**Product:** an air-driven rehabilitation glove for a paralysed left hand, with its pump unit

**Who and why**
- Adults recovering from a stroke, exercising at home with one working hand.
- Sold by a consumer health brand and made under contract: 20,000 sets a year.

**What it must do**
- Fit hands 160–185 mm long and 70–90 mm wide.
- Close each finger by at least 200°, summed over its three joints, then open it. Never pull a joint more than 15° behind straight.
- Carry 0.2 kg at each fingertip while closing; joint speed 90°/s.
- Let the user leave out any digit.
- Release the hand on stop or power failure.
- Need no more than 10 N on any control.
- Run 5–60 minute sessions, showing minutes and force level.

**Limits**
- Glove with hose: 250 g. Pump unit: 1 kg, and 225 x 175 x 80 mm over its fittings.
- Hose at least 1 m long; no wiring on the hand.
- Two half-hour sessions a day for two years at 10 s a cycle, about 260,000 cycles.
- IEC 60601-1-11 for home use; ISO 10993-1 for skin contact.

**Must work with our accessories**
- Wall adapter: 12 V, 2 A, 5.5 x 2.1 mm plug. Mean draw 14 W.
- Mirror glove: a switch on a two-pin round plug, 12 mm thread.
- Massage mitt: 7.5 mm air plug, shared with the glove's outlet, 30 kPa at most.

**Cost**
- 45 dollars at the factory gate, without adapter and accessories.

**Maker**
- A contract manufacturer of home health appliances. It and its regular suppliers cover electronics assembly, stamping, machining, plastics and rubber moulding, blow moulding, thermoforming, extrusion, die cutting, sewing, die casting and printing.

# The design

### What a limp finger asks for

A medium finger measures about 43, 26 and 29 mm from joint to joint to tip. Held straight and level, 0.2 kg at its tip asks 1.96 N x 98 mm = 0.19 N·m at the knuckle, plus the finger's own weight. The middle joint sees 0.11 N·m. A useful fist is 70°, 90° and 70°.

The wearer's joints must be the pivots, because a rigid hinge would have to line up with every hand. The drive therefore sits on the back of the digit and pushes its links apart to curl it.

| Drive | At the brief's limits | Verdict |
|---|---|---|
| Air cylinders | 90° on a 20 mm lever needs 31 mm of stroke, more than the 26 mm middle link | Too long |
| One bellows per digit | Two links and three joints need about 85 mm of soft tube, stripped off one long core | Hard to mould; a leak scraps the digit |
| One short bellows per joint, between holders | 15.5 or 19.5 mm showing | Chosen |

### Folds that push, pull and stop

The bellows are 17 mm outside and 8.5 mm inside. Their mean diameter of 12.75 mm gives 128 mm² of piston: 16.6 N at 130 kPa and 9 N at -70 kPa. The axis lies 11.5 mm above the holder's foot and about 20 mm from the joint, so a straight joint gets up to 0.33 N·m. If the cloth stretches and carries the thrust, the lever shrinks to about 12 mm and the torque to 0.20 N·m.

A short section has eight folds, each with 8.3 mm of wall, or 66 mm in all. At 90° it has turned by 101° from its rear stop, where its outer side is 14 mm long. That side now needs 14 + 28.5 x 1.76 = 64 mm, so the folds are nearly flat. The tip sections have ten folds.

Blown plastic bellows come out with open folds and would need setting shut. I choose silicone with a 0.55 mm wall, injection moulded over a ribbed core. The 8.5 mm neck must stretch by 85% to pass the core's 15.7 mm ribs, which calls for a high-tear grade.

Each 1.75 mm thick neck is pressed into a 1.58 mm gap between spigot and socket. Squeezed by 10%, it should seal without glue, which a leak test in a fist must show, and a bead helps to keep it in.

Vacuum would bend a limp finger too far back. Each spigot therefore runs on as a hollow post. Facing posts butt at 11° behind straight in short sections and 13° in long ones, and take the 9 N off the finger.

### Cloth that carries the thrust

The holders are bar-tacked through 1 mm lips to 2 mm neoprene. The glove needs ten die-cut blanks, besides its bands and patches. The whole finger back is one blank; its panels and webs have their own names because each moves with its own link.

Cut edges don't fray, so seams are lapped by 6 mm and zigzagged, which lets them stretch. The cuff opens under the wrist and a strap crosses the palm, so a limp hand can be laid in, with only its fingertips to slip into pockets.

### Leaving a finger out

| Choice | Consequence | Verdict |
|---|---|---|
| Five more solenoid valves in the unit | Five hoses; 10 W more if all pull in together, 26 W against the adapter's 24 W | Loses |
| Five stopcocks at the wrist | One hose, no wiring, set by hand | Chosen, also for cost |

A six-port manifold feeds the stopcocks. They stand staggered so that their 27 mm handles pass each other. Each plug turns in a silicone liner squeezed by 17%, so the seal doesn't depend on a close fit between two mouldings.

### One pump for both directions

A second pump would add 305 g to a unit of about 800 g and break the 1 kg limit, as well as the cost aim. One 15 l/min diaphragm pump serves both strokes, and two three-way valves swap its ports.

From the rear stops to a full fist, thumb included, the joints turn by 21.3 rad in all, which adds 21.3 x 20 mm x 128 mm² = about 54 ml. Hose and folded bellows hold about 45 ml. Filling takes 54 x 2.3 + 45 x 2.0 = about 215 ml of free air. At free flow that is 0.9 s, and longer against pressure: a pump that stalls at 200 kPa averages about two thirds of its flow up to 130 kPa, which makes 0.9 / 0.67 = about 1.3 s. A 90° joint at full speed allows 1 s.

A third valve opens the glove to the room when unpowered. A relief valve limits the line to 160 kPa, and a sensor lets the control follow the set level and pause the pump there. The stop and power keys cut the drives through a latch, whatever the microcontroller does.

### Materials and processes

| Pieces | Material | Process and what it asks |
|---|---|---|
| Glove panels, webs, strap | Fabric: faced neoprene | Steel-rule die; flat blanks |
| 9 short and 5 long bellows | Silicone | Injection moulded; must strip off the core |
| 5 base caps, 9 middle holders, 5 tip caps | PP | Injection moulded; slides form the sockets |
| Stopcock bodies, plugs | Acetal | Injection moulded; slides core the air ways |
| Stopcock liners, keypad | Silicone | Pressed |
| Manifold | PP | Injection moulded; bores cored by slides |
| Case halves | ABS | Injection moulded; 2.5 mm wall, 2° draft |
| Overlay, display filter | PET, PC | Die cut |
| Valve clamps | Galvanised steel, 1 mm | Blanked flat |
| Control board | FR4 | Etched and reflowed |

Five kinds of actuator piece serve all five digits, so few moulds carry the volume. Pump, valves, sensor, sockets, tees and silicone tube are bought.

### Building and opening it

Holders are sewn on while the glove's back lies open; pockets and cuff follow. With the cloth folded, each bellows is threaded over its two posts and pushed home. Stopcocks, tubes and manifold are next, and the strap comes last.

In the unit, pump and valves go into the lower case from above. Keypad and board hang in the lid. The leads have slack and the sensor's tube lies in a loop, so both can be unplugged with the lid lifted. Four screws close the case.

### Check against the brief

| Target | Verdict |
|---|---|
| Hand sizes | To be tested at both ends |
| 200° of closing | To be tested; 230° estimated. Opening too: 9 N x 20 mm = 0.18 N·m near straight, less in a fist |
| 15° behind straight | To be tested on a hand; the holders stop at 11° and 13°, but the cloth under them gives |
| 0.2 kg at a fingertip | Straight: to be tested, 0.19 N·m plus the finger's weight against 0.20–0.33; the low end falls short, and would need slacker cloth over the joints. Full fist: missed; the middle joint gives an estimated 0.03 N·m, against 1.96 N x 45 mm = 0.09 in the worst hand position. The knuckle's 0.08 doesn't cover 1.96 N x 39 mm = 0.08 plus the finger's weight. The short bellows of both needs more folds, and so shorter holders beside it |
| 90°/s | Missed with all digits open, at about 1.3 s for 90°. It needs a pump of at least 15 x 1.3 = 20 l/min, which the control pauses at the set level to keep the mean under 14 W |
| Any digit left out | Air: met, with a stopcock for each. Movement: missed at the finger knuckles, which the webs tie together |
| Release on stop or power failure | Met for open digits; missed for a digit shut off under pressure |
| 10 N on controls | To be tested; about 0.1 N·m / 13.5 mm = 7 N at a handle, 2.6 N at a key's switch |
| 5–60 minutes, displays | Displays met, with two digits for minutes and one for level; timing to be tested in firmware |
| Glove 250 g, unit 1 kg | To be weighed; 220 and 800 g estimated, or 800 + 305 x 5 / 15 = about 900 g if the larger pump's weight grows with its flow |
| Unit size | Met as drawn: 200 x 154 x 69 mm, or 170 mm deep with the air plug in, against 225 x 175 x 80; room for the larger pump to be checked |
| Hose, no wiring on the hand | Met: about 1.2 m against 1 m; none |
| 12 V, 14 W mean | To be tested; about 11 W estimated with the 10 W pump drawn and valves held on half-duty pulses; the larger pump adds about 10 x 5 / 15 = 3 W while it runs, hence its pauses |
| Accessory plugs | Sizes met: 5.5 x 2.1 mm jack, two-pin M12 socket, 7.5 mm air socket; latching to be tried with the mitt's plug |
| Mitt at 30 kPa | To be tested in normal running; missed if sensor or firmware fails, since the relief valve opens far higher, at 160 kPa. A second one, set under 30 kPa, must guard the outlet unless the glove's own plug shuts it off |
| 260,000 cycles | Not shown: each fist takes the bends past half their breaking strain, so more folds must share the opening before a life test. The pump must be rated for 730 h |
| Standards | To be tested |
| 45 dollars | Not costed; parts and labour must be priced, larger pump included; one pump, hand stopcocks and shared actuator pieces serve it |

Fold life is the main risk: opened flat, the bends are strained by an estimated 130–160%, and such silicone breaks at about 250%. A stopcock traps air, so it should be shut only with the glove at rest. It must become a three-way cock that opens a shut digit to the room and traps air in no position. The webs between fingers also hold back a knuckle whose neighbour is shut off, and need deeper notches. The vent valve is on for the whole session, and at its full 2 W it would run hot on its ABS seat. All three valves are therefore a type that holds at 5 V, so that half-duty pulses, with a mean of about 6 V, keep it pulled on about 2 x 0.5² = 0.5 W.

These changes aren't yet in the model that follows; all of them hold up its release.

1. Redraw stopcock body, liner and plug; try every handle position at 130 kPa.
2. Size the mitt's protection for the pump's full flow; test it with the sensor unplugged.
3. Work out the fold count; measure torque and life in a fist.
4. Choose the larger pump; measure speed and mean draw with all five digits open.
5. Recut the webs; try each finger with its neighbours shut off.

design.py (build123d, millimetres) builds the pieces and their assembly, and ends with product, the parts list, where each made piece names the folder of its shop programs. Part 1 of 3:

FILE: design.py
"""Pneumatic hand rehabilitation glove, left hand, with its pump unit.

Five bellows actuators lie on the backs of the digits. Pressure lengthens them, and since their holders are fast to
the cloth they curl the fingers; vacuum pulls the fingers straight. 
The mirror glove, the massage mitt and the wall adapter are accessories: only their sockets are here."""
import functools
import math

from build123d import *


# ---------------------------------------------------------------- actuators
BELLOWS_D, BELLOWS_BORE, BELLOWS_WALL = 17, 8.5, 0.55
SHORT, LONG = (8, 11, 15.5), (10, 13, 19.5)  # folds; degrees that the section bends backward under vacuum; length
FOLD_PITCH, FOLD_GAP = 1.9, 0.4
FOLD_CROWN = 0.1  # crests and roots are this much thicker than the flanks, and hoop the section
# A section's thick necks are stretched over the holders' spigots and squeezed by 10% in the sockets round them, so they need no glue
NECK_D, NECK_L, SOCKET_D, SOCKET_L, BASE_SOCKET_L, SPIGOT_D = 12, 5, 12, 7.5, 15.5, 8.85
# A bead round each neck is squeezed by 25%; it centres the neck, presses its bore onto the spigot and keeps it in: depth in the socket, height, land, length of each ramp
NECK_BEAD_AT, NECK_BEAD_H, NECK_BEAD_LAND, NECK_BEAD_RAMP = 3.3, 0.3, 0.8, 0.8
PRESS = 0.05  # soft pieces are drawn this much tighter than their seats; barbs and plugs give the squeeze that holds them
HOLDER_W, HOLDER_H = 17.5, 11.5  # width; from the axis down to the foot
RING_L, BASE_L, TIP_L = 17.5, 16, 11
HOLDER_BORE, HOLDER_WALL, FOOT_RIB = 4, 2, 3  # the foot is cored out
HOLDER_EDGE = 0.4
# The spigots run on as posts. Under vacuum these butt inside each section and take its pull, so that no joint is bent back further than drawn
POST_D, POST_REACH, TIP_POST_REACH, POST_CONE, POST_NOTCH = 6.6, 7.48, 11.47, 2, 2.5
TIP_CHAMFER, BUTTON_D, BUTTON_H = 1.5, 10, 1.2
HEAD_D, HEAD_L, HEAD_CHAMFER, DOME_H = 17, 3, 1.5, 1
# A holder is bar-tacked to the cloth through a thin lip at each end of its foot, either side of its post: the lip's thickness; width and length under a section, past the tip and under the hose tail
TACK_T, TACK, TIP_TACK, TAIL_TACK = 1, (13, 3), (16, 3.5), (13, 6)
DRAFT, PIN_DRAFT, LEAD_IN = 1, 0.5, 0.5

# A digit: its base cap's mouth; lean to the right, tilt away from the viewer, roll; turn of the plane it bends in.
DIGITS = {
    "Little": ((-44.5, -0.5, 171), -9.5, 19, -20, 32),
    "Ring": ((-19, 0, 195.5), 4, 17, -4, -13),
    "Middle": ((1.5, 0, 199), 10.5, 17, 2, -15),
    "Index": ((25, 0, 185.5), 21, 17, 16, -24),
    "Thumb": ((61.5, 11, 135.5), 42.5, 33, 53, -5),
}
FINGERS = ["Little", "Ring", "Middle", "Index"]
SECTIONS = {**{finger: [SHORT, SHORT, LONG] for finger in FINGERS}, "Thumb": [SHORT, LONG]}

# ---------------------------------------------------------------- cloth
CLOTH, SINK = 2, 0.4  # knit-faced neoprene; how far a holder's foot beds into it
# A stall, the sleeve of one digit: distance along the actuator, offset to the right, half width, half thickness.
STALLS = {
    "Little": [(-13, 0, 9, 8), (8, 0, 10, 9), (40, 0.5, 11.5, 9.5), (66, 0.5, 12, 9.5), (82, -1, 11.5, 9), (100, -4, 9.5, 8)],
    "Ring": [(-17, 0, 9, 8), (8, 0, 10, 10), (40, -1, 11.5, 10), (62, -1.5, 12, 10), (80, -1.5, 12, 9.5), (99, -2, 12.5, 9)],
    "Middle": [(-17, 0, 9, 8), (8, 0, 10, 10), (40, 0, 11.5, 10), (62, 0.5, 12, 10), (80, 0, 12, 9.5), (102, -0.5, 12.5, 9)],
    "Index": [(-17, 1, 10, 9), (4, 8, 16.5, 12.5), (24, 4.5, 14, 11.5), (42, 3, 12, 10), (62, 2.5, 12, 10), (80, 2.5, 11.5, 9.5), (97.5, 3.5, 11, 9)],
    "Thumb": [(-22, -0.5, 10.5, 11.5), (-8, -1.5, 14, 13), (24, -2, 15, 13.5), (42, -0.5, 13.5, 12), (56, 1.5, 11.5, 10.5), (71, 5, 10, 9)],
}
BACK_POWER, PALM_POWER, STALL_STEP = 3, 2.4, 6  # a stall's section is a superellipse, flat under the holders; from one section to the next
# Forearm and hand: height, left edge, right edge, depth of the middle, half thickness, power of the back's superellipse. The glove begins at the fifth row.
ARM = [(-12, -56, 22, -50, 30, 2), (15, -54, 21, -40, 28, 2), (42, -51, 20, -29, 25.5, 2), (66, -47, 19, -18, 23, 2),
       (85, -44, 20, -8, 21.5, 2), (101, -43, 24.5, 0, 20.5, 2), (118, -41.5, 30.5, 8, 20, 2), (137, -45.5, 34.5, 15, 20, 2), (158, -51, 40, 21, 19.5, 2),
       (178, -52.5, 42.5, 25.5, 18.5, 2.1), (196, -52, 44.5, 27.5, 15.5, 2.7), (214, -53, 46.5, 27.5, 12, 3.5), (234, -55.5, 49.5, 26.5, 10, 4), (256, -57, 54, 26, 7.5, 4)]
HAND = ARM[4:]
HAND_TILT, FINGER_TILT = 12, -6  # of the planes that the edges of the black back and of the blue one lie in
# The black back runs from the cuff to a seam that slants across the knuckles.
BACK_AT, BACK_LEAN, BACK_L = (0, 28.5, 194.5), 8, 76  # a point of that seam on the open edges' plane; its slant; from there to under the cuff
FINGER_LEANS = {"Little": -13, "Ring": -7, "Middle": 1, "Index": 11}  # from the black back's slant
OPEN_RIMS = {"Little": (3.5, 10, -13), "Ring": (5, 10, 0), "Middle": (5, 10, 0), "Index": (4.5, 7, 13)}  # short of its pocket a finger's edges leave that plane: lift, tilt, roll
LITTLE_EDGE, LITTLE_SEAM = -33, 7  # the little finger's knuckle panel is black: its edge across the hand, and where it begins along the actuator
KNUCKLE_SEAM, TIP_SEAMS = 24, {"Little": 63, "Ring": 60, "Middle": 59, "Index": 55}  # along the actuator, under its holders; the pockets begin at the second
# The flat cloth between two fingers, up to its V notch: a point on the knuckle seam, lean, tilt and roll; corners (across, along, radius)
WEBS = {
    ("Little", "Ring"): (((-31, 15.8, 204), 0, 4.5, 2), [(-5, -6, 0.5), (6.5, -6, 0.5), (6, 29, 20), (3.5, 44, 0.5), (2, 44, 0.5), (1.2, 28.5, 1.6), (-2.2, 28.5, 1.6), (-3, 35, 0.5), (-4.5, 35, 0.5)]),
    ("Ring", "Middle"): (((-7.5, 14.4, 203), 0, 5.5, 0), [(-5, -6, 0.5), (1.5, -6, 0.5), (6.5, 30, 20), (7, 53, 0.5), (5.5, 53, 0.5), (4, 45.5, 1.8), (0.8, 45.5, 1.8), (-0.4, 51, 0.5), (-1.6, 51, 0.5), (-1.8, 40, 20), (-4.2, 29, 20)]),
    ("Middle", "Index"): (((13, 14.1, 197), 0, 5.5, 3), [(-7, -5, 0.5), (5.5, -6, 0.5), (19.5, 49, 0.5), (18, 49.5, 0.5), (14.5, 42, 2.5), (10.5, 42, 2.5), (6.5, 59, 0.5), (5, 59, 0.5), (-1, 34, 20)]),
}
THUMB_SEAMS, THUMB_POCKET, THUMB_LAP, THUMB_BLEND = (-33, 2, 22), 31, 16.5, 1.5  # the thumb's root is lapped over the back, from the cuff to the web
THUMB_ROLLS, THUMB_RIM, SEAM_DEPTH = (-26, -34), 0, 7  # turn of the root's rim and of the tip's; the root's ends this far above the thumb's middle; its panels meet this far under the feet
CUFF_AT, CUFF_LEAN, CUFF_TILT, CUFF_W = (-9, 4, 110), 20, 36, 20
CUFF_GAP = (-7, -5)  # the cuff opens under the wrist, and a tab lined with hook tape shuts it on the inner flap's pile
TAB_AT, TAB_R, TAB_ANGLE, TAB_W = ((-1, 20, 10), 11, 4), 60, 44, 16  # its middle on the cuff, tilt and roll; radius, sweep, width
# The strap: from its round end on the back, through the thumb web, where it narrows, and across the palm to the little finger's edge.
STRAP_AT, STRAP_END_R = ((36.5, -1, 141.5), 23.5, 20.5, 5.5), 11  # the middle of that round end, and its radius
# A bend of a band: distance along it, offset and width there, skew of its line, degrees, inside radius. The last row is the band's end
STRAP = [(-11.5, 0, 23, 0, 0, 0), (55.5, 0, 22.5, 14.5, 151, 10), (85.5, -1, 16.5, 47, 8, 15), (124, -14.5, 22, -45.5, 11, 25), (143.5, -21, 23, -4.5, 17, 38), (153.5, -24.5, 23, -18, 0, 0)]
STRAP_ROOT = [STRAP[-1], (169.5, -29.5, 23, -32, 81.5, 12.5), (184.5, -34.5, 23, -38.5, 0, 0)]  # of the black cloth, round that edge and onto the back
BEND_STEPS = 8  # a band's edges run through so many steps in a bend
HOOK_W, HOOK_L, HOOK_T, HOOK_AT = 16, 28, 2, 10  # the last from the middle of the round end
GUSSET = [(8, 0, 20, 0, 0, 0), (36, 0, 25, 16, 8, 20), (49, 1, 17, 16, 115, 6), (60, 2, 12, 16, 0, 0)]  # loop cloth in the web, from the back to the thumb's root, under the strap
THREAD_D, STITCH_IN = 0.4, 2  # a seam is stitched this far from its edge
TOPSTITCH = {"Little": (32, 14), "Ring": (35, 4), "Middle": (35, -2), "Index": (32, -12), "Thumb": (14, -40)}  # degrees above a digit's edge, and that edge's roll
ZIGZAG_W, ZIGZAG_STEP = 1, 2.5
# The glove is sewn from ten flat, die-cut blanks, with its bands and patches. Seams are lapped and zigzagged, with the allowance on the lower layer; free edges don't fray.
SEAM, LAP_SINK, LAP_RAMP = 6, 1, 10  # allowance; the stitches squeeze a lap until its lower layer lies this much deeper; length of its way down
# Corners (across, along, radius). The laps of cuff and thumb root over the hand back lie within these outlines
BLANKS = {
    "Finger back": [(-61, -SEAM, 1), (52, -SEAM, 1), (52, 50, 50), (55, 105, 11), (31, 107, 11), (20.5, 44, 2.4), (16, 44, 2.4), (9, 122, 12), (-16, 121, 12),
                    (-12, 47, 1.5), (-16, 47, 1.5), (-26, 113, 12), (-51, 109, 12), (-37, 29, 1.5), (-41, 28, 1.5), (-57, 83, 10), (-77, 76, 10), (-66, 30, 50)],
    "Hand back": [(-44, -BACK_L, 1), (52, -BACK_L, 1), (52, 0, 1), (-61, 0, 1)],
    "Thumb back": [(-19, -SEAM, 1), (19, -SEAM, 1), (18, 30, 40), (11, 63, 12), (-11, 63, 12), (-18, 30, 40)],
    "Thumb root": [(-23, -58, 1), (23, -58, 1), (23, 0, 1), (-23, 0, 1)],
    "Cuff": [(-90, -8, 1), (-42, 9, 40), (-2, -2, 60), (66, -3, 100), (102, 3, 1), (99, 23, 1), (64, 17, 100), (0, 18, 60), (-42, 36, 30), (-74, 18, 60), (-94, 13, 1)],
}
# A pocket's blank reaches round the finger to the back's edge: width at its mouth and at its end, and length, all without the allowance.
POCKETS = {"Little": (39, 32, 56), "Ring": (42, 40, 66), "Middle": (42, 40, 71), "Index": (41, 38, 63), "Thumb": (44, 35, 55)}
DART_W, DART_L = 12, 20  # a lapped dart cups the pocket's end
LAPPED = [*[f"{finger} knuckle panel" for finger in FINGERS[1:]], "Little joint panel", "Thumb tip panel"]  # where the blue runs on under the black
# The wearer: the joints lie under the bellows sections.
JOINTS_AT = {"Little": (14, 45, 69), **dict.fromkeys(FINGERS[1:], (7, 45, 69)), "Thumb": (9.5, 40)}  # along the actuator
CREASE, FINGER_PAD = 4.5, 0.8  # from a joint back to its crease; a fingertip lies this much nearer the palm
FLEX_ROLL = {"Little": 10, "Ring": 4, "Middle": -4, "Index": -11, "Thumb": 24}  # of the joint axes
PALM_END = [(168, -47, 41, 23, 17, 2), (178, -37, 40, 25, 15.5, 2), (187, -32, 26, 25.5, 13, 2), (195, -29, 14, 25, 9.5, 2)]
BONES = {"First": (43, 18, 15.5), "Little": (34, 16, 14), "Second": (26, 17.5, 16.5), "Little second": (26, 17, 14.5), "End": (29, 16, 12.5), "Thumb": (34, 22, 18)}  # length, width, thickness

# ---------------------------------------------------------------- air lines
TUBE, LOOP_TUBE, HOSE = (6, 4), (7, 4), (8, 5)  # outside and bore
SMALL_BARB, BRANCH_BARB, MAIN_BARB = (4.4, 5.4, 5.5), (4.4, 5.4, 9), (5.5, 6.6, 11)  # stem, crest, length
AIR_BORE = 2.5
COCK_D, COCK_UP, COCK_DOWN, COCK_BOSS_D, COCK_SHOULDER = 11, 6, 7, 7, 6
LINER_D, LINER_BORE, LINER_L, LINER_TAPER = 8.4, 6, 6, 0.5  # the plug squeezes its liner by 17%
LINER_SKIRT = 1.5  # above the seal it runs on, clear of the plug, to 0.2 under the collar that keeps it down
LINER_WINDOW, LINER_WINDOW_Z = (4.6, 3.6), -0.2  # two windows between its ports take up the squeezed rubber
LINER_KEY_D, LINER_KEY_AT, LINER_KEY_ANGLE, LINER_KEY_Z = 1.4, 4, 135, 2.5  # two ribs above the seal keep the liner's holes on the air way
PLUG_D, PLUG_PLAY, PLUG_CORE_D = 6.4, 0.25, 4
PLUG_SLOT, PLUG_BEAD, PLUG_BEAD_L = 3.8, 0.45, 1.6  # the slit foot snaps through the body's floor
DETENT_D, DETENT_H, DETENT_L = 1.6, 0.3, 1.2  # a rib on each leg of that foot clicks into grooves, open and shut
HUB_D, HUB_HOLE, HUB_TOP, HUB_GAP = 10, 6.4, 14, 0.2
HANDLE_L, HANDLE_W, HANDLE_H, HANDLE_BLEND = 27, 3.4, 4.5, 4
LUG_ANGLE, LUG_H = 45, 1.5  # the plug's two lugs run a quarter turn in notches of the body
# A stopcock: its middle; lean, tilt and roll. They stand staggered, so that each handle passes its neighbours however they are set,
# and no thin-walled tube bends tighter than twice its diameter; the little finger's and the thumb's stand a little farther out for it
COCKS = {
    "Little": ((-36.5, -18, 134), -19, 37, -12),
    "Ring": ((-21, -26, 143.5), -1, 21, -6),
    "Middle": ((-8, -18.5, 147), 16, 18, 4),
    "Index": ((11, -13.5, 147.5), 19, 19, -3),
    "Thumb": ((50.5, -28, 114), -90, 63, 155),
}
MANIFOLD = ((-12, -44.5, 109), -13, 41, 5)
MANIFOLD_L, MANIFOLD_D, MANIFOLD_COLLAR_D, MANIFOLD_BORE, MANIFOLD_RIB = 43, 7, 8.6, 3.4, 1.2
BRANCH_PITCH, BRANCH_SHOULDER, BRANCH_COLLAR_D = 10, 6, 7.6
THUMB_LOOP = [(41.5, -55, 119.5), (53, -52.5, 117)]
# The hose turns behind the wrist
HOSE_DROP = [(-54.5, -43.5, 96.5), (-57, -33, 86), (-50, 5, 90), (-40, 15, 83), (-18, 30, 64), (10, 52, 42), (28, 90, 22), (17, 132, 9)]
COIL_START, COIL_D, COIL_STEP, COIL_HALVES = (-24, 152, 4.2), 116, 9, 3  # its slack lies on the table in widening half turns
HOSE_RUN = [(14, 15, 4.2), (35, -22, 4.2), (42, -80, 4.2), (62, -125, 4.5), (100, -138, 8), (122, -118, 14.5)]


# ---------------------------------------------------------------- pump unit; z = 0 under its case, the sockets face -y
UNIT_AT = (150, 0, 3)  # it stands on the table beside the arm
CASE_L, CASE_W, CASE_R = 200, 142, 7
CASE_H, SPLIT, WALL, CASE_EDGE, CASE_DRAFT = 66, 44, 2.5, 4, 2
LIP_T, LIP_H, LIP_PLAY, RIB, BOSS_DRAFT = 1, 2, 0.3, 1.5, 0.5
SCREW_L, SCREW_HOLE, PILOT, BOSS_D = 9.5, 3.2, 2.3, 6  # ST 2.9 thread-forming screws
PILLARS, PILLAR_D, PILLAR_BORE, PILLAR_HOLE = [(x, y) for x in (-88, 88) for y in (-59, 59)], 10, 6.5, 3.4
FEET = [(x, y) for x in (-70, 70) for y in (-52, 52)]
VENTS_AT, VENTS, VENT_PITCH, VENT = (-5, 12), 7, 6, (2.5, 34)  # under the motor
SOCKET_X, SOCKET_Z, SOCKET_HOLE = 25, 14, 12.3  # air coupling and GX12 socket, both M12 x 1
JACK_AT, JACK_HOLE = (57, 32), 8.3  # 5.5 x 2.1 DC jack in the back wall, M8 x 1
# The panel
OVERLAY, OVERLAY_Y, OVERLAY_T = (164, 71), 7, 0.3
KEY_D, KEY_PLAY, KEY_PROUD, KEY_WALL = 14, 0.3, 0, 1.5  # the keys lie flush with the panel, so that a brushing hand presses none
KEY_ROWS = (24, -4)
ROUND_KEYS = [(-66 + 21 * column, y) for y in KEY_ROWS for column in range(3)] + [(46, 10)]
ROCKER_AT, ROCKER_L, ROCKER_SPAN = (25, 8), 44, 27
SWITCHES = ROUND_KEYS + [(ROCKER_AT[0], ROCKER_AT[1] + side * ROCKER_SPAN / 2) for side in (1, -1)]
WINDOWS = [((0, 21), 15.5, 14), ((0, -5), 9, 14)]  # minutes and level
FILTER, FILTER_Y, FILTER_T = (20, 46), 8, 0.5
MAT_AT, MAT, MAT_T = (-11, 9), (136, 52), 1.2
SWITCH_H, PLUNGER_D, PLUNGER_GAP, KEY_STROKE = 5, 4, 0.2, 0.75  # tact switch PTS645SK50, which clicks after 0.25
# The keypad stands on the board, on legs beside its keys
MAT_LEGS = [(x, y) for x in (-76.5, -55.5, -34.5, -13.5, 13.5) for y in KEY_ROWS] + [(35.5, 20.5), (35.5, -4.5), (48, 20.5), (48, -6)]
MAT_LEG_D, MAT_LEG_SQUEEZE = 3.2, 0.3
# Inside
BOARD_AT, BOARD, BOARD_T, BOARD_GAP = (-5, 5), (150, 62), 1.6, 8.5
BOARD_Z = CASE_H - WALL - BOARD_GAP - BOARD_T
BOARD_HOLES = [(-55.5, 10), (-14, 10), (40, 28), (40, -10)]
HEADERS = {"pump": (8, -21), "mirror": (22, -21), "inlet valve": (36, -21), "outlet valve": (52, -21), "supply": (64, 31), "vent valve": (-50, -21)}
XH_PITCH, XH_PIN, XH_HOLE, XH_SOCKET, XH_WALL, XH_MATED = 2.5, 0.64, 1, (7.4, 5.75, 7), 0.8, 9.8  # JST XH, two poles
SENSOR_AT, SENSOR, SENSOR_PORT, DIP_PITCH, DIP_ROWS, DIP_HOLE = (64, -19), (10, 9, 6), (3, 3.2, 5.5), 2.54, 10.16, 0.8  # XGZP6847A, a DIP-6 module
MAT_HOLE = 5.4  # stretched over the board's bosses
PUMP_AT, PUMP_H, BRACKET_T, WASHER_D, WASHER_T = (-78, -8, 9.5), 40, 2.5, 7, 0.5
SLEEVE_D, SLEEVE_BORE = 4, 3.1  # the pump's screws tighten on flanged sleeves, which leave its rubber bracket squeezed by 20%
PUMP_HOLES = [(-5.2, 5.7), (-5.2, 41.7), (46.3, 41.7), (46.3, -1.1)]
CRANKCASE, PUMP_HEAD, HEAD_COVER = (29, 40), (40, 25), 9
MOTOR_Y, MOTOR_D, MOTOR_RING_D, MOTOR_L, TAG_L, TAG_SPAN = 20.3, 36, 37.5, 57, 6, 28
PUMP_BARB, PORT_Y, PORT_PITCH, PORT_BORE = (5.6, 6.5, 12), 60.4, 12.5, 3.5
VALVE_W, VALVE_L, VALVE_HEAD_D, VALVE_HEAD_L, VALVE_BARB, VALVE_BORE = 17, 28, 13, 12, (5.2, 6, 9), 3
# The air line runs along x at the height of the socket's tail: sensor tee, inlet tee, relief tee, vent valve. Short tubes link them.
LINE_Y, AIR_Z, TEE_ARM, LINK_L = -33, 14.7, 6, 19
VALVE_Y, VALVE_PITCH = LINE_Y + TEE_ARM + LINK_L + VALVE_HEAD_L + VALVE_L / 2, 2 * TEE_ARM + LINK_L
RELIEF_X = -SOCKET_X + VALVE_HEAD_L / 2 + LINK_L + TEE_ARM
VALVES = {"inlet": (RELIEF_X + VALVE_PITCH, VALVE_Y), "outlet": (RELIEF_X + 2 * VALVE_PITCH, VALVE_Y), "vent": (-SOCKET_X - (VALVE_L + VALVE_HEAD_L) / 2, LINE_Y)}
FENCE_H, SEAT_PITCH = 1.8, 16  # each valve lies on two ribs inside a fence
CLAMP, VENT_CLAMP, CLAMP_T, CLAMP_PITCH, VENT_CLAMP_PITCH = (46, 22), (18, 33), 1, 13, 25
PAD, PAD_T, PAD_SQUEEZE = (14, 18), 3, 1  # foam between a clamp and each valve
CLAMP_Z = AIR_Z + VALVE_W / 2 + PAD_T - PAD_SQUEEZE
RELIEF_D, RELIEF_L, SILENCER_D, SILENCER_L = 12, 13, 12, 20
OUTLET_WAY = [(25, 48, 38), (54, 24, 43.5), (65, 4.5, 41)]
SENSOR_TUBE, SENSOR_BARB = (4.5, 2.5), (2.8, 3.4, 6)
# The sensor's tube lies in a loop of 175 mm along the end wall, so that it is pushed on and pulled off with the lid open
SENSOR_WAY = [(92, -24.5, 10.5), (89, 3.5, 10.5), (92.5, 25, 6), (85, 36, 15), (78, 24, 30), (85, -1, 25), (71, -18, 26)]
COUPLING_D, COUPLING_L, COUPLING_NECK, COUPLING_BORE, NOSE_L, LATCH_D = 14, 11, 9, 7.5, 12, 10
M12, NUT_FLATS, NUT_T = 12, 14, 2
GX_FRONT, GX_BACK, GX_FLANGE, GX_BORE, GX_PINS, GX_CUP = 9.5, 6.5, (15, 2), 9.6, 5.4, 3.5

# ================================================================ frames
def placed(at, lean, tilt, roll):
    """A frame whose z runs toward the fingertips and whose y points to the palm."""
    return Pos(*at) * Rot(0, lean, 0) * Rot(-tilt, 0, 0) * Rot(0, 0, roll)


def free_length(section):
    return section[2]


def along(section, s):
    """The frame s along a bellows section; it runs on straight past both ends."""
    length, angle = free_length(section), section[1]
    radius, bent = length / math.radians(angle), min(max(s, 0), length)
    return Pos(0, -radius, 0) * Rot(angle * bent / length, 0, 0) * Pos(0, radius, s - bent)


def section_start(digit, k):
    return sum(free_length(section) + RING_L for section in SECTIONS[digit][:k])


def holder_start(digit, k):
    """Where the holder after section k begins."""
    return section_start(digit, k) + free_length(SECTIONS[digit][k])


def station(digit, s):
    """The frame on an actuator's axis, s from the mouth of its base cap."""
    *base, turn = DIGITS[digit]
    frame, sections = placed(*base), SECTIONS[digit]
    for k, section in enumerate(sections):
        step = s if k == len(sections) - 1 else min(s, free_length(section) + RING_L)
        frame, s = frame * Rot(0, 0, turn) * along(section, step) * Rot(0, 0, -turn), s - step
    return frame


def between(rows, s):
    """The sizes at s, on straight lines through rows that each begin with their own s."""
    a, b = next(((a, b) for a, b in zip(rows, rows[1:]) if s <= b[0]), rows[-2:])
    t = min(max((s - a[0]) / (b[0] - a[0]), 0), 1)
    return [u + (v - u) * t for u, v in zip(a[1:], b[1:])]


def stall_row(digit, s):
    """Offset, half width and half thickness of a stall at s."""
    return between(STALLS[digit], s)


def stall_middle(digit, s):
    offset, _, half_t = stall_row(digit, s)
    return station(digit, s) * Pos(offset, HOLDER_H - SINK + half_t, 0)


def turned(points, mode=Mode.ADD, plane=Plane.XZ):
    """Revolves a half section (radius, height) about the plane's second axis, into the part being built."""
    return revolve(Face(Wire.make_polygon([plane.from_local_coords(p) for p in points])), Axis(plane.origin, plane.y_dir), mode=mode)


def barb(size, foot, way=1):
    """Half section of a hose tail, from its shoulder at foot to its tip."""
    stem, crest, length = size
    return [(r, foot + way * h) for r, h in ((stem / 2, 0), (stem / 2, length * 0.55), (crest / 2, length * 0.55), (crest / 2, length * 0.55 + 0.4), (stem / 2 - 0.2, length))]


# ================================================================ actuators
def bellows_skin(section, inset, neck_d, past=0):
    """A section as a solid about its middle, inset from its outer face: straight flanks between round crests and roots."""
    pitch, gap = FOLD_PITCH, FOLD_GAP
    folds, bend, end = section[0], gap / 2 + BELLOWS_WALL, free_length(section) / 2 + NECK_L + past
    crest, root, crest_r, root_r = BELLOWS_D / 2 - bend, BELLOWS_BORE / 2 + bend, bend - inset, gap / 2 + inset
    crest, root = (crest - FOLD_CROWN, root) if inset else (crest, root + FOLD_CROWN)
    slope = math.atan2(pitch / 2, crest - root) - math.asin((crest_r + root_r) / math.hypot(crest - root, pitch / 2))
    tips = [(k - (folds - 1) / 2) * pitch for k in range(folds)]
    top = lambda z, side: Vector(crest + crest_r * math.sin(slope), z + side * crest_r * math.cos(slope))
    foot = lambda z, side: Vector(root - root_r * math.sin(slope), z + side * (pitch / 2 - root_r * math.cos(slope)))
    with BuildPart() as skin:
        with BuildSketch(Plane.XZ):
            with BuildLine():
                for z in tips:
                    ThreePointArc(top(z, -1), (crest + crest_r, z), top(z, 1))
                for low, high in zip(tips, tips[1:]):
                    Line(top(low, 1), foot(low, 1))
                    ThreePointArc(foot(low, 1), (root - root_r, (low + high) / 2), foot(high, -1))
                    Line(foot(high, -1), top(high, -1))
                for side in (-1, 1):
                    start = top(side * tips[-1], side)
                    shoulder = start.Y + side * (start.X - neck_d / 2) * math.tan(slope)
                    FilletPolyline(start, (neck_d / 2, shoulder), (neck_d / 2, side * end), radius=bend if inset else gap)
                Polyline((neck_d / 2, end), (0, end), (0, -end), (neck_d / 2, -end))
            make_face()
        revolve(axis=Axis.Z)
    return skin.part


def bellows(section):
    # High-tear liquid silicone of 80 Shore A, post-cured. It is drawn straight, as moulded; on the glove its folds take the bow between the holders
    outside, room = bellows_skin(section, 0, NECK_D), bellows_skin(section, BELLOWS_WALL, BELLOWS_BORE, 1)
    r, land = NECK_D / 2, NECK_BEAD_LAND / 2
    bead = [(r, -land - NECK_BEAD_RAMP), (r + NECK_BEAD_H, -land), (r + NECK_BEAD_H, land), (r, land + NECK_BEAD_RAMP)]
    with BuildPart() as part:
        add(outside)
        add(room, mode=Mode.SUBTRACT)
        ends = part.edges().group_by(Axis.Z)
        chamfer(ends[0] + ends[-1], LEAD_IN)
        for side in (-1, 1):
            turned([(radius, side * (free_length(section) / 2 + NECK_BEAD_AT) + z) for radius, z in bead])
    return part.part


def make_short_bellows():
    return bellows(SHORT)


def make_long_bellows():
    return bellows(LONG)


def holder(length):
    """A D-shaped bar from z = 0, with its foot toward +y."""
    foot = HOLDER_W / 2 - HOLDER_H * math.tan(math.radians(DRAFT))
    pocket_w = foot - HOLDER_WALL - FOOT_RIB / 2
    with BuildPart() as pockets:
        with BuildSketch(Plane.XZ.offset(-HOLDER_H)):
            with Locations(*[(side * (FOOT_RIB + pocket_w) / 2, length / 2) for side in (-1, 1)]):
                RectangleRounded(pocket_w, length - 2 * HOLDER_WALL, 1)
        extrude(amount=HOLDER_H - 4, taper=DRAFT)
        Cylinder(SOCKET_D / 2 + HOLDER_WALL, 2 * length, mode=Mode.SUBTRACT)
    with BuildPart() as part:
        with BuildSketch():
            Circle(HOLDER_W / 2)
            Polygon((-HOLDER_W / 2, 0), (HOLDER_W / 2, 0), (foot, HOLDER_H), (-foot, HOLDER_H), align=None)
        extrude(amount=length)
        chamfer(part.edges().filter_by(Plane.XY).sort_by(Axis.Y)[:-2], HOLDER_EDGE)
        add(pockets.part, mode=Mode.SUBTRACT)
    return part.part


def tack_lips(length, rear=TACK, front=TACK):
    """Both lips of a holder's foot, rooted in its end walls."""
    with BuildPart() as part:
        with BuildSketch(Plane.XZ.offset(-HOLDER_H)):
            for (width, reach), end, side in ((rear, 0, -1), (front, length, 1)):
                with Locations((0, end + side * (reach - TACK_T) / 2)):
                    RectangleRounded(width, reach + TACK_T, TACK_T / 2)
        extrude(amount=TACK_T)
    return part.part


def socket(depth):
    """The room of a neck's socket, from its lead-in at z = 0 down to its floor."""
    r = SOCKET_D / 2
    with BuildPart() as part:
        turned([(0, 0), (r + LEAD_IN, 0), (r, -LEAD_IN), (r - depth * math.tan(math.radians(PIN_DRAFT)), -depth), (0, -depth)])
    return part.part


def spigot(depth, reach):
    """It stands in a socket whose mouth is z = 0, and runs on as a post; a notch across its nose lets the air into the folds when two posts butt."""
    lean, r, nose = math.tan(math.radians(PIN_DRAFT)), SPIGOT_D / 2, POST_D / 2
    with BuildPart() as part:
        turned([(0, -depth), (r + depth * lean, -depth), (r, -LEAD_IN), (nose + reach * lean, POST_CONE), (nose, reach - HOLDER_EDGE), (nose - HOLDER_EDGE, reach), (0, reach)])
        with BuildSketch(Plane.YZ):
            with Locations((0, reach - POST_NOTCH / 2)):
                Trapezoid(POST_NOTCH, POST_NOTCH, 90 - DRAFT, rotation=180)
        extrude(amount=POST_D, both=True, mode=Mode.SUBTRACT)
    return part.part


def air_way(inner, nose):
    """Half section of the drafted bore through a spigot."""
    return [(0, inner), (HOLDER_BORE / 2, inner), (HOLDER_BORE / 2 + abs(nose - inner) * math.tan(math.radians(PIN_DRAFT)), nose), (0, nose)]


def make_middle_holder():
    """A web across its middle carries both spigots."""
    blank, sewn, room, stem = holder(RING_L), tack_lips(RING_L), socket(SOCKET_L), spigot(SOCKET_L, POST_REACH)
    with BuildPart() as part:
        add([blank, sewn])
        for mouth, nose in ((OUT["-z"], -POST_REACH), (Pos(0, 0, RING_L), RING_L + POST_REACH)):
            add(mouth * room, mode=Mode.SUBTRACT)
            add(mouth * stem)
            turned(air_way(RING_L / 2, nose), Mode.SUBTRACT)
    return part.part


def make_base_cap():
    """A domed head closes it, set off by a groove, and carries the hose tail."""
    dome, r = -HEAD_L - DOME_H, HEAD_D / 2
    blank, sewn, room, stem, tail = holder(BASE_L), tack_lips(BASE_L, rear=TAIL_TACK), socket(BASE_SOCKET_L), spigot(BASE_SOCKET_L, POST_REACH), barb(SMALL_BARB, dome, -1)
    with BuildPart() as part:
        add(blank)
        split(bisect_by=Plane.XY.rotated((DRAFT, 0, 0)))  # draft on the end of the foot
        turned([(0, tail[-1][1]), *tail[::-1], (TUBE[0] / 2 + 0.5, dome), (r - HEAD_CHAMFER, -HEAD_L), (r, HEAD_CHAMFER - HEAD_L), (r, -LEAD_IN), (r - 2 * LEAD_IN, LEAD_IN), (0, LEAD_IN)])
        add(Pos(0, 0, BASE_L) * room, mode=Mode.SUBTRACT)
        add([Pos(0, 0, BASE_L) * stem, sewn])
        turned(air_way(HOLDER_WALL + dome, BASE_L + POST_REACH), Mode.SUBTRACT)
        Hole(AIR_BORE / 2)
    return part.part


def make_tip_cap():
    """Closed, with a raised button."""
    top = TIP_L + TIP_CHAMFER
    blank, sewn, room, stem = holder(TIP_L), tack_lips(TIP_L, front=TIP_TACK), socket(top - HOLDER_WALL), spigot(top - HOLDER_WALL, TIP_POST_REACH)
    with BuildPart() as part:
        add([blank, sewn])
        turned([(0, TIP_L), (HOLDER_W / 2 - LEAD_IN, TIP_L), (HOLDER_W / 2 - TIP_CHAMFER, top), (BUTTON_D / 2, top),
                (BUTTON_D / 2 - 0.05, top + BUTTON_H - LEAD_IN), (BUTTON_D / 2 - LEAD_IN, top + BUTTON_H), (0, top + BUTTON_H)])
        add(OUT["-z"] * room, mode=Mode.SUBTRACT)
        add(OUT["-z"] * stem)
        turned(air_way(TIP_L, -TIP_POST_REACH), Mode.SUBTRACT)
    return part.part


# ================================================================ stopcocks, manifold and tubes
def sector(radius, start, sweep):
    """A fan about the origin, wider than radius."""
    return [(0, 0), *[(2 * radius * math.cos(a), 2 * radius * math.sin(a)) for a in (math.radians(start + sweep * k / 3) for k in range(4))]]


def liner_seat(z):
    """Radius of the drafted bore that the liner sits in."""
    return LINER_D / 2 + z * math.tan(math.radians(LINER_TAPER))


def lug_fans(sweep):
    """Two opposite fans that begin at the lugs' trailing faces, into the sketch being built."""
    for middle in (-90, 90):
        Polygon(*sector(COCK_D, middle - LUG_ANGLE / 2, sweep), align=None)


def make_stopcock_body():
    """The plug stands along z, the air runs along y."""
    tail = barb(SMALL_BARB, COCK_SHOULDER)
    half = [(COCK_BOSS_D / 2, COCK_SHOULDER), *tail, (0, tail[-1][1])]
    taper, floor, hole = math.tan(math.radians(DRAFT)), -LINER_L / 2, (PLUG_D + PLUG_PLAY) / 2
    with BuildPart() as part:
        turned([(0, -COCK_DOWN), (COCK_D / 2 - COCK_DOWN * taper, -COCK_DOWN), (COCK_D / 2, 0), (COCK_D / 2 - COCK_UP * taper, COCK_UP), (0, COCK_UP)])
        turned([*[(r, -h) for r, h in half[::-1]], *half], plane=Plane.XY)
        turned([(0, -COCK_DOWN), (hole, -COCK_DOWN), (hole + 0.05, floor - 0.3), (hole + 0.35, floor), (liner_seat(floor), floor),
                (liner_seat(COCK_UP - 0.3), COCK_UP - 0.3), (liner_seat(COCK_UP) + 0.3, COCK_UP), (0, COCK_UP)], Mode.SUBTRACT)
        with BuildSketch(Plane.XY.offset(LINER_KEY_Z)):
            with PolarLocations(LINER_KEY_AT, 2, LINER_KEY_ANGLE):
                Circle(LINER_KEY_D / 2)
        extrude(amount=COCK_UP - LINER_KEY_Z, taper=-LINER_TAPER, mode=Mode.SUBTRACT)
        with BuildSketch(Plane.XY.offset(floor)):
            with PolarLocations(PLUG_D / 2 + DETENT_H - DETENT_D / 2, 4):
                Circle(DETENT_D / 2 + 0.05)
        extrude(amount=-COCK_DOWN - floor, mode=Mode.SUBTRACT)
        Cylinder(AIR_BORE / 2, 2 * tail[-1][1], rotation=(90, 0, 0), mode=Mode.SUBTRACT)
        with BuildSketch(Plane.XY.offset(COCK_UP)):
            lug_fans(90 + LUG_ANGLE)
        extrude(amount=-LUG_H - HUB_GAP, mode=Mode.SUBTRACT)
    return part.part


def make_stopcock_liner():
    """The greased silicone sleeve that the plug seals in; it fills 83% of the room between plug and body"""
    end, top, bore, clear = LINER_L / 2, LINER_L / 2 + LINER_SKIRT, LINER_BORE / 2, (PLUG_D + PLUG_PLAY) / 2
    with BuildPart() as part:
        turned([(bore, -end), (liner_seat(-end) + PRESS / 2, -end), (liner_seat(top) + PRESS / 2, top), (clear + 0.05, top), (clear, end), (bore, end - LEAD_IN)])
        with BuildSketch(Plane.XY.offset(LINER_KEY_Z)):
            with PolarLocations(LINER_KEY_AT + 0.1, 2, LINER_KEY_ANGLE):
                Circle(LINER_KEY_D / 2 - 3 * PRESS)
        extrude(amount=top - LINER_KEY_Z)
        Cylinder(AIR_BORE / 2, COCK_D, rotation=(90, 0, 0), mode=Mode.SUBTRACT)
        with BuildSketch(Plane.YZ):
            with Locations((0, LINER_WINDOW_Z)):
                RectangleRounded(*LINER_WINDOW, LEAD_IN)
        extrude(amount=COCK_D / 2, both=True, mode=Mode.SUBTRACT)
    return part.part


def make_stopcock_plug():
    """Open as drawn: cross hole and handle lie along y."""
    hub, low, r, collar = COCK_UP + HUB_GAP, -COCK_DOWN - HUB_GAP, PLUG_D / 2, liner_seat(COCK_UP - LUG_H) - PLUG_PLAY / 2
    with BuildPart() as part:
        turned([(0, low), (r, low), (r, hub - LUG_H), (collar, hub - LUG_H), (collar, hub),
                (HUB_D / 2, hub), (HUB_D / 2, HUB_TOP - LEAD_IN), (HUB_D / 2 - LEAD_IN, HUB_TOP), (0, HUB_TOP)])
        for z, length, taper in ((low, 0.4, 0), (low - 0.4, PLUG_BEAD_L - 0.4, 30)):
            with BuildSketch(Plane.XY.offset(z)):
                SlotOverall(PLUG_D + 2 * PLUG_BEAD, PLUG_D, rotation=90)
            extrude(amount=length, dir=(0, 0, -1), taper=taper)
        with BuildSketch(Plane.XY.offset(low)):
            with PolarLocations(r + DETENT_H - DETENT_D / 2, 2, 90):
                Circle(DETENT_D / 2)
        extrude(amount=DETENT_L)
        with Locations((0, 0, -LINER_L / 2 - 0.3)):
            Box(HUB_D, PLUG_SLOT, COCK_DOWN, align=(Align.CENTER, Align.CENTER, Align.MAX), mode=Mode.SUBTRACT)
        with BuildSketch(Plane.XY.offset(HUB_TOP - LEAD_IN)) as handle:
            SlotOverall(HANDLE_L, HANDLE_W, rotation=90)
            Circle(HUB_D / 2)
            fillet([corner for corner in handle.vertices() if 1 < abs(corner.Y) < HUB_D / 2], HANDLE_BLEND)
        extrude(amount=-HANDLE_H)
        with BuildSketch(Plane.XY.offset(hub)):
            lug_fans(LUG_ANGLE)
            Circle(COCK_D / 2 - 0.1, mode=Mode.INTERSECT)
        extrude(amount=-LUG_H)
        turned([(0, HUB_TOP), (HUB_HOLE / 2, HUB_TOP), (HUB_HOLE / 2 - 0.15, hub + 1.5), (PLUG_CORE_D / 2, hub + 0.5), (PLUG_CORE_D / 2 - 0.1, 3), (0, 3)], Mode.SUBTRACT)
        Cylinder(AIR_BORE / 2, HUB_D, rotation=(90, 0, 0), mode=Mode.SUBTRACT)
    return part.part


def branch_x(k):
    return (k - 1.5) * BRANCH_PITCH


ALONG_X = Plane(origin=(0, 0, 0), x_dir=(0, 0, 1), z_dir=(0, 1, 0))


def manifold_bore():
    """The main bore narrows from both ends to the middle."""
    tip = MANIFOLD_L / 2 + MAIN_BARB[2]
    with BuildPart() as part:
        turned([(0, -tip), (MANIFOLD_BORE / 2 + 0.1, -tip), (MANIFOLD_BORE / 2 - 0.2, 0), (MANIFOLD_BORE / 2 + 0.1, tip), (0, tip)], plane=ALONG_X)
    return part.part


def make_manifold():
    """Six ports: the hose at -x, the thumb's tube at +x, four branches along z."""
    end, collar = MANIFOLD_L / 2, MANIFOLD_COLLAR_D / 2
    tail, branch = barb(MAIN_BARB, end), barb(BRANCH_BARB, BRANCH_SHOULDER)
    half = [(collar, 0.8), (MANIFOLD_D / 2, 0.8), (MANIFOLD_D / 2, end - 1.6), (collar, end - 1.6), (collar, end), *tail, (0, tail[-1][1])]
    bore = manifold_bore()
    with BuildPart() as part:
        turned([*[(r, -h) for r, h in half[::-1]], *half], plane=ALONG_X)
        Box(MANIFOLD_L - 1, MANIFOLD_COLLAR_D - 0.3, MANIFOLD_RIB)
        Box(MANIFOLD_L - 1, MANIFOLD_RIB, MANIFOLD_COLLAR_D - 0.3)
        for k in range(4):
            upright = Plane.XZ.shift_origin((branch_x(k), 0, 0))
            turned([(0, 0), (BRANCH_BARB[1] / 2, 0), (BRANCH_BARB[1] / 2, BRANCH_SHOULDER - 1.2), (BRANCH_COLLAR_D / 2, BRANCH_SHOULDER - 1.2),
                    (BRANCH_COLLAR_D / 2, BRANCH_SHOULDER), *branch, (0, branch[-1][1])], plane=upright)
            turned([(0, 0), (AIR_BORE / 2 - 0.1, 0), (AIR_BORE / 2 + 0.1, branch[-1][1]), (0, branch[-1][1])], Mode.SUBTRACT, upright)
        add(bore, mode=Mode.SUBTRACT)
    return part.part


OUT = {"+x": Rot(0, 90, 0), "-x": Rot(0, -90, 0), "+y": Rot(-90, 0, 0), "-y": Rot(90, 0, 0), "+z": Rot(0, 0, 0), "-z": Rot(180, 0, 0)}


def tube(size, first, last, via=(), coil=None, onward=()):
    """A soft tube between two hose tails, each (frame at its shoulder with z along the tail, barb); it swells over the barbs."""
    ends = [(Plane(frame), tail) for frame, tail in (first, last)]
    mouths = [plane.offset(tail[2] - 0.4) for plane, tail in ends]
    outer, inner = size[0] / 2, size[1] / 2
    with BuildPart() as part:
        with BuildLine() as path:
            if (mouths[1].origin - mouths[0].origin).get_angle(mouths[0].z_dir) < 0.01:
                Line(mouths[0].origin, mouths[1].origin)
            elif coil:
                Spline(mouths[0].origin, *via, coil @ 0, tangents=(mouths[0].z_dir, coil % 0), tangent_scalars=(1.1, 1))
                add(coil)
                Spline(coil @ 1, *onward, mouths[1].origin, tangents=(coil % 1, -mouths[1].z_dir), tangent_scalars=(1, 1.1))
            else:
                Spline(mouths[0].origin, *via, mouths[1].origin, tangents=(mouths[0].z_dir, -mouths[1].z_dir), tangent_scalars=(1.1, 1.1))
        with BuildSketch(mouths[0]):
            Circle(outer)
            Circle(inner, mode=Mode.SUBTRACT)
        sweep(path=path.line)
        for plane, (stem, crest, length) in ends:
            swell = [(outer + stem / 2 - inner, 0), (outer + stem / 2 - inner, length * 0.25), (outer + crest / 2 - inner, length * 0.55), (outer + crest / 2 - inner, length * 0.7), (outer + 0.08, length)]
            turned([(inner - 0.08, length), (stem / 2 - PRESS, length * 0.7), (stem / 2 - PRESS, 0), *swell], plane=Plane(plane.origin, plane.x_dir, -plane.y_dir))
    return part.part


def cock_port(digit, way):
    return placed(*COCKS[digit]) * OUT[way] * Pos(0, 0, COCK_SHOULDER), SMALL_BARB


def manifold_end(way):
    return placed(*MANIFOLD) * OUT[way] * Pos(0, 0, MANIFOLD_L / 2), MAIN_BARB


def actuator_tube(digit):
    nipple = station(digit, -BASE_L - HEAD_L - DOME_H) * OUT["-z"], SMALL_BARB
    return tube(TUBE, cock_port(digit, "+z"), nipple)


def branch_tube(digit):
    if digit == "Thumb":
        return tube(LOOP_TUBE, manifold_end("+x"), cock_port(digit, "-z"), THUMB_LOOP)
    return tube(TUBE, (placed(*MANIFOLD) * Pos(branch_x(FINGERS.index(digit)), 0, BRANCH_SHOULDER), BRANCH_BARB), cock_port(digit, "-z"))


# ================================================================ cloth
def oval_point(half_w, half_t, angle, inset=0, powers=(BACK_POWER, PALM_POWER)):
    """On a superellipse, moved inward by inset; 90 degrees is toward the palm."""
    x, y = math.cos(math.radians(angle)), math.sin(math.radians(angle))
    power = powers[y > 0]
    normal = Vector(x * abs(x) ** (power - 2) / half_w, y * abs(y) ** (power - 2) / half_t).normalized()
    return Vector(half_w * x, half_t * y) / (abs(x) ** power + abs(y) ** power) ** (1 / power) - normal * inset


def oval(half_w, half_t, inset, powers=(BACK_POWER, PALM_POWER), share=1):
    points = [oval_point(half_w, half_t, angle, inset, powers) * share for angle in range(90, 450, 15)]
    return Face(Wire(Edge.make_spline(points, periodic=True, parameters=list(range(len(points) + 1)))))


def back_frame(tilt):
    """On the knuckle seam, where the planes of the black back's edges and of the blue one's meet."""
    return Pos(BACK_AT) * Rot(0, BACK_LEAN, 0) * Rot(-tilt, 0, 0)


def height_in(frame, point):
    return Plane(frame).to_local_coords(point).Z


def sunk(digit, point):
    """How much deeper the blue cloth lies at a point, as it runs down under the black."""
    seam = station(digit, THUMB_SEAMS[2]) if digit == "Thumb" else back_frame(HAND_TILT)
    return LAP_SINK * min(max(1 - height_in(seam, point) / LAP_RAMP, 0), 1)


@functools.cache
def stall(digit, inset, blue=False):
    """The sleeve of one digit as a solid, domed at both ends; inset from the cloth's outer face."""
    first, last = STALLS[digit][0][0], STALLS[digit][-1][0]
    steps = round((last - first) / STALL_STEP)
    rows = [(stall_middle(digit, s), *stall_row(digit, s)[1:], 1) for s in (first + (last - first) * k / steps for k in range(steps + 1))]

    def dome(row, way):
        frame, half_w, half_t, _ = row
        return [(frame * Pos(0, 0, way * (half_w - inset) * math.sin(a)), half_w, half_t, math.cos(a)) for a in map(math.radians, (24, 45, 62, 76, 86))]

    with BuildPart() as part:
        for frame, half_w, half_t, share in dome(rows[0], -1)[::-1] + rows + dome(rows[-1], 1):
            with BuildSketch(Plane(frame)):
                add(oval(half_w, half_t, inset + blue * sunk(digit, frame.position), share=share))
        loft()
    return part.part


def limb(rows, inset):
    with BuildPart() as part:
        for z, left, right, y, half_t, power in rows:
            with BuildSketch(Plane(Pos((left + right) / 2, y, z) * Rot(-HAND_TILT, 0, 0))):
                add(oval((right - left) / 2, half_t, inset, (power, 2)))
        loft()
    return part.part


@functools.cache
def hand(inset):
    return limb(HAND, inset)

def seam_point(digit, s):
    """Where a cross seam passes under the actuator."""
    return (station(digit, s) * Pos(0, HOLDER_H + SEAM_DEPTH, 0)).position


def finger_frame(finger):
    """Under a finger's first holder, in the plane where its back and its pocket meet."""
    plane = back_frame(FINGER_TILT)
    foot = Plane(plane).to_local_coords((station(finger, KNUCKLE_SEAM) * Pos(0, HOLDER_H, 0)).position)
    return plane * Pos(foot.X, 0, foot.Z) * Rot(0, FINGER_LEANS[finger], 0)


def is_black(name):
    return name.startswith("Cuff") or name in ("Hand back", "Little hand panel", "Little knuckle panel", "Thumb root panel", "Thumb knuckle panel")


@functools.cache
def panels():
    """Every shaped piece of cloth: its frame (the rim lies at y = 0), the side of the rim that it covers,
    its limits across and along, and the bodies that it is stretched over, each with the inset of its outer face."""
    far, back = 120, back_frame(HAND_TILT)
    edge, knuckle, little = LITTLE_EDGE, height_in(back, seam_point("Little", LITTLE_SEAM)), {"hand": 0, "Little": 0}
    out = {"Hand back": (back, -1, (edge, far), (-BACK_L, 0), dict.fromkeys(("hand", *FINGERS), 0)),
           "Little hand panel": (back, -1, (-far, edge), (-BACK_L, knuckle), little), "Little knuckle panel": (back, -1, (-far, edge), (knuckle, 0), little)}
    for finger in FINGERS:
        (lift, tilt, roll), tip, mouth = OPEN_RIMS[finger], finger_frame(finger), seam_point(finger, TIP_SEAMS[finger])
        frame = tip * Pos(0, -lift, 0) * Rot(-tilt, 0, roll)
        start = height_in(frame, Plane(back).intersect(Axis(frame * Pos(0, -SEAM_DEPTH, 0))))
        if finger != "Little":
            out[f"{finger} knuckle panel"], start = (frame, -1, (-far, far), (start, 0), {finger: 0}), 0
        out[f"{finger} joint panel"] = (frame, -1, (-far, far), (start, height_in(frame, mouth)), {finger: 0})
        for name, side in (("tip panel", -1), ("pocket", 1)):
            out[f"{finger} {name}"] = (tip, side, (-far, far), (height_in(tip, mouth), far), {finger: 0})
    seams = [seam_point("Thumb", s) for s in THUMB_SEAMS]
    frame = stall_middle("Thumb", free_length(SHORT) / 2) * Rot(0, 0, THUMB_ROLLS[0]) * Pos(0, -THUMB_RIM, 0)
    out["Thumb root panel"] = (frame, -1, (-THUMB_LAP, far), (height_in(frame, seams[0]), height_in(frame, seams[1])), {"Thumb": 0, "hand": -CLOTH})
    out["Thumb knuckle panel"] = (frame, -1, (-far, far), (height_in(frame, seams[1]), height_in(frame, seams[2])), {"Thumb": 0})
    root, tip = stall_middle("Thumb", THUMB_SEAMS[2]), stall_middle("Thumb", STALLS["Thumb"][-1][0])
    way = (tip.position - root.position).normalized()
    frame = Location(Plane(root.position, Plane(root).y_dir.cross(way), way)) * Rot(0, 0, THUMB_ROLLS[1])
    for name, side, start in (("tip panel", -1, seams[2]), ("pocket", 1, seam_point("Thumb", THUMB_POCKET))):
        out[f"Thumb {name}"] = (frame, side, (-far, far), (height_in(frame, start), far), {"Thumb": 0})
    for name, side, across in (("Cuff back", -1, (-far, far)), ("Cuff outer flap", 1, (-far, CUFF_GAP[0])), ("Cuff inner flap", 1, (CUFF_GAP[1], far))):
        out[name] = (cuff_frame(), side, across, (0, CUFF_W), {"hand": -CLOTH})
    return out


def cuff_frame():
    return Pos(*CUFF_AT) * Rot(-CUFF_TILT, 0, 0) * Rot(0, CUFF_LEAN, 0)


def panel_bodies(name, inset):
    """The bodies under a panel, in its own coordinates."""
    frame, _, _, (low, high), under = panels()[name]
    bodies = [frame.inverse() * (hand(outer + inset) if body == "hand" else stall(body, outer + inset, not is_black(name))) for body, outer in under.items()]
    if name != "Thumb root panel":
        return bodies
    with BuildPart() as root:  # the hollow between thumb and hand is rounded
        add(bodies)
        with Locations((0, CLOTH + 0.5, (low + high) / 2)):
            Box(2 * THUMB_LAP + 4.5 * CLOTH, 30, high - low + 4.5 * CLOTH, align=(Align.CENTER, Align.MAX, Align.CENTER), mode=Mode.INTERSECT)
        fillet([edge for edge in root.edges() if all(body.shell().distance_to(edge @ 0.5) < 0.01 for body in bodies)], THUMB_BLEND + inset)
    return [root.part]


def panel(name):
    _, side, (left, right), (low, high), _ = panels()[name]
    low -= SEAM * (name in LAPPED)
    outside, inside = panel_bodies(name, 0), panel_bodies(name, CLOTH)
    with BuildPart() as limits:
        with Locations(((left + right) / 2, side * 25, (low + high) / 2)):
            Box(right - left, 50, high - low)
    with BuildPart() as part:
        for body in outside:
            if (share := body & limits.part) and share.solids():
                add(share.solids())
        for body in inside:
            add(body, mode=Mode.SUBTRACT)
    return part.part


def flat_cloth(corners):
    with BuildPart() as part:
        with BuildSketch() as outline:
            Polygon(*[corner[:2] for corner in corners], align=None)
            for x, y, radius in corners:
                fillet(outline.vertices().sort_by_distance((x, y))[0], radius)
        extrude(amount=CLOTH)
    return part.part


def web_place(fingers):
    return placed(*WEBS[fingers][0]) * Pos(0, CLOTH, 0) * Rot(90, 0, 0)


def pocket_blank(digit):
    """Corners of a pocket's flat blank, with the allowance along both sides and round its end."""
    mouth, end, length = POCKETS[digit]
    half = [(mouth / 2 + SEAM, 0, 1), (end / 2 + SEAM, length + SEAM, end / 2 - 2), (DART_W / 2, length + SEAM, 1)]
    return [*half, (0, length + SEAM - DART_L, 1), *[(-x, y, r) for x, y, r in half[::-1]]]


def bend_line(row):
    """In the flat, x across and z along: the frame on the line where a bend begins, and the bend's allowance."""
    distance, offset, _, skew, angle, radius = row
    allowance = math.radians(angle) * (radius + CLOTH / 2)
    return Pos(offset, 0, distance) * Rot(0, skew, 0) * Pos(0, 0, -allowance / 2), allowance


def band_edges(rows, row, share):
    """The frame in the flat this share of the way through a bend, and where the band's two edges cross its x axis."""
    start, allowance = bend_line(row)
    line, edges = Plane(start * Pos(0, 0, share * allowance)), []
    for side in (-1, 1):
        x = 0
        for _ in range(8):
            offset, width, *_ = between(rows, line.origin.Z + x * line.x_dir.Z)
            x = (offset + side * width / 2 - line.origin.X) / line.x_dir.X
        edges.append(x)
    return line, *edges


def band_sections(rows):
    """For each row, the frames across the band through its bend, with both edges; and the place of the flat after the last bend."""
    laid, bends = Location(), []
    for row in rows:
        (start, allowance), angle, radius = bend_line(row), row[4], row[5] + CLOTH
        rolled = lambda share: laid * start * Pos(0, radius, 0) * Rot(-angle * share, 0, 0) * Pos(0, -radius, 0)
        bends.append([(rolled(k / BEND_STEPS), *band_edges(rows, row, k / BEND_STEPS)[1:]) for k in range(BEND_STEPS + 1 if angle else 1)])
        laid = rolled(1) * Pos(0, 0, -allowance) * start.inverse()
    return bends, laid


def band(rows, end_r=1):
    """A flat band, rolled toward +y at each of its bends; its outer face begins in the plane y = 0, with corners of end_r."""
    bends, _ = band_sections(rows)
    with BuildPart() as part:
        for before, bend in zip(bends, bends[1:]):
            face = Plane(bend[0][0] * Rot(-90, 0, 0))
            a, b, c, d = (face.to_local_coords((frame * Pos(x, 0, 0)).position) for frame, *edges in (before[-1], bend[0]) for x in edges)
            with BuildSketch(face) as flat:
                Polygon(*[(corner.X, corner.Y) for corner in (a, c, d, b)], align=None)
                if before is bends[0]:
                    fillet([flat.vertices().sort_by_distance(corner)[0] for corner in (a, b)], end_r)
            extrude(amount=CLOTH, dir=face.z_dir)
            if len(bend) > 1:
                for frame, left, right in bend:
                    with BuildSketch(Plane(frame * Pos(left, 0, 0))):
                        Rectangle(right - left, CLOTH, align=Align.MIN)
                loft()
    return part.part


def make_strap():
    return band(STRAP, STRAP_END_R)


def make_strap_root():
    return band(STRAP_ROOT)


def make_hook_patch():
    with BuildPart() as part:
        with BuildSketch():
            RectangleRounded(HOOK_W, HOOK_L, 1)
        extrude(amount=HOOK_T)
    return part.part


def make_web_gusset():
    return band(GUSSET)


def cuff_strip(radius, thickness):
    """A flat strip, rolled to the wrist from its end at the origin."""
    with BuildPart() as part:
        with BuildSketch(Plane.YZ):
            Rectangle(TAB_W, thickness, align=(Align.CENTER, Align.MIN))
        revolve(axis=Axis((0, 0, thickness + radius), (0, -1, 0)), revolution_arc=TAB_ANGLE)
    return part.part


def make_cuff_hook_tape():
    return cuff_strip(TAB_R, HOOK_T)


def make_cuff_tab():
    return cuff_strip(TAB_R + HOOK_T, CLOTH)


def tab_place(proud):
    """For a strip whose outer face stands this far off the cuff."""
    at, tilt, roll = TAB_AT
    return cuff_frame() * Pos(at) * Rot(tilt, 0, roll) * Pos(0, -TAB_R, 0) * Rot(0, 0, TAB_ANGLE / 2) * Pos(0, TAB_R + proud, 0) * Rot(90, 0, 0)


def hook_place():
    return placed(*STRAP_AT) * Pos(0, CLOTH, HOOK_AT) * Rot(-90, 0, 0)


def stitches(start, end, length=None):
    """Even steps from start toward end over this length of seam, each with its throw to one side or the other."""
    count = 2 * math.floor((length or abs(end - start)) / ZIGZAG_STEP / 2)
    return [(start + (end - start) * k / count, (-1) ** k * ZIGZAG_W / 2) for k in range(count)]


def topstitch(digit):
    """Body and point of the zigzag along a digit's edge: from the pocket's mouth round the fingertip and back."""
    links, (last, _, tip_r, _) = len(SECTIONS[digit]), STALLS[digit][-1]
    mouth, fold = TIP_SEAMS.get(digit, THUMB_SEAMS[2]) + STITCH_IN, JOINTS_AT[digit][-1]
    way = [*[(s, 0, throw) for s, throw in stitches(mouth, last)], *[(last, *at) for at in stitches(0, 180, math.pi * tip_r)],
           *[(s, 180, throw) for s, throw in stitches(last, mouth)], (mouth, 180, ZIGZAG_W / 2)]
    points, (lift, roll) = [], TOPSTITCH[digit]
    for s, angle, throw in way:
        out = (Rot(0, 0, roll) * Rot(0, -angle, math.degrees(throw / tip_r) - lift) * Pos(1, 0, 0)).position
        edge = oval_point(*stall_row(digit, s)[1:], math.degrees(math.atan2(out.Y, out.X))) * math.hypot(out.X, out.Y)
        points.append((fast_to(digit, links - (s < fold)), stall_middle(digit, s) * Pos(edge.X, edge.Y, tip_r * out.Z)))
    return points


def on_panel(name, places):
    """Points on a panel's outer face, from their places across and along it."""
    frame, side, *_ = panels()[name]
    bodies = panel_bodies(name, 0)
    height = lambda x, z: max(side * hit.Y for body in bodies for hit, _ in body.find_intersection_points(Axis((x, 0, z), (0, 1, 0))))
    return [frame * Pos(x, side * height(x, z), z) for x, z in places]


def box_stitch():
    """Corners of the seam that holds the hook patch, on the strap's outer face."""
    return [hook_place() * Pos(x * (HOOK_W / 2 - 1), y * (HOOK_L / 2 - 1), -CLOTH) for x, y in ((-1, -1), (1, -1), (1, 1), (-1, 1))]


# ================================================================ the wearer, on whom the glove works
def joint_frame(digit, k):
    """The wearer's joint under section k: x is its axis, and z points to the next joint or to the fingertip."""
    here = stall_middle(digit, JOINTS_AT[digit][k])
    ahead = stall_middle(digit, (*JOINTS_AT[digit], STALLS[digit][-1][0])[k + 1])
    way = (ahead.position - here.position).normalized()
    palm = Plane(here * Rot(0, 0, -DIGITS[digit][3] + FLEX_ROLL[digit])).y_dir
    return Location(Plane(here.position, palm.cross(way), way))


def make_wearers_arm():
    body = limb([row for row in ARM if row[0] < PALM_END[0][0]] + PALM_END, CLOTH + 0.1)
    ball = split(stall("Thumb", CLOTH + 0.2), Plane(station("Thumb", JOINTS_AT["Thumb"][0] - CREASE)), Keep.BOTTOM)
    ball -= split(hand(-0.1), Plane(back_frame(HAND_TILT) * Pos(0, 0.1, 0) * Rot(90, 0, 0)))  # it bulges round the edge of the black back
    with BuildPart() as part:
        add([body, ball])
        split(bisect_by=Plane.XY)
    return part.part
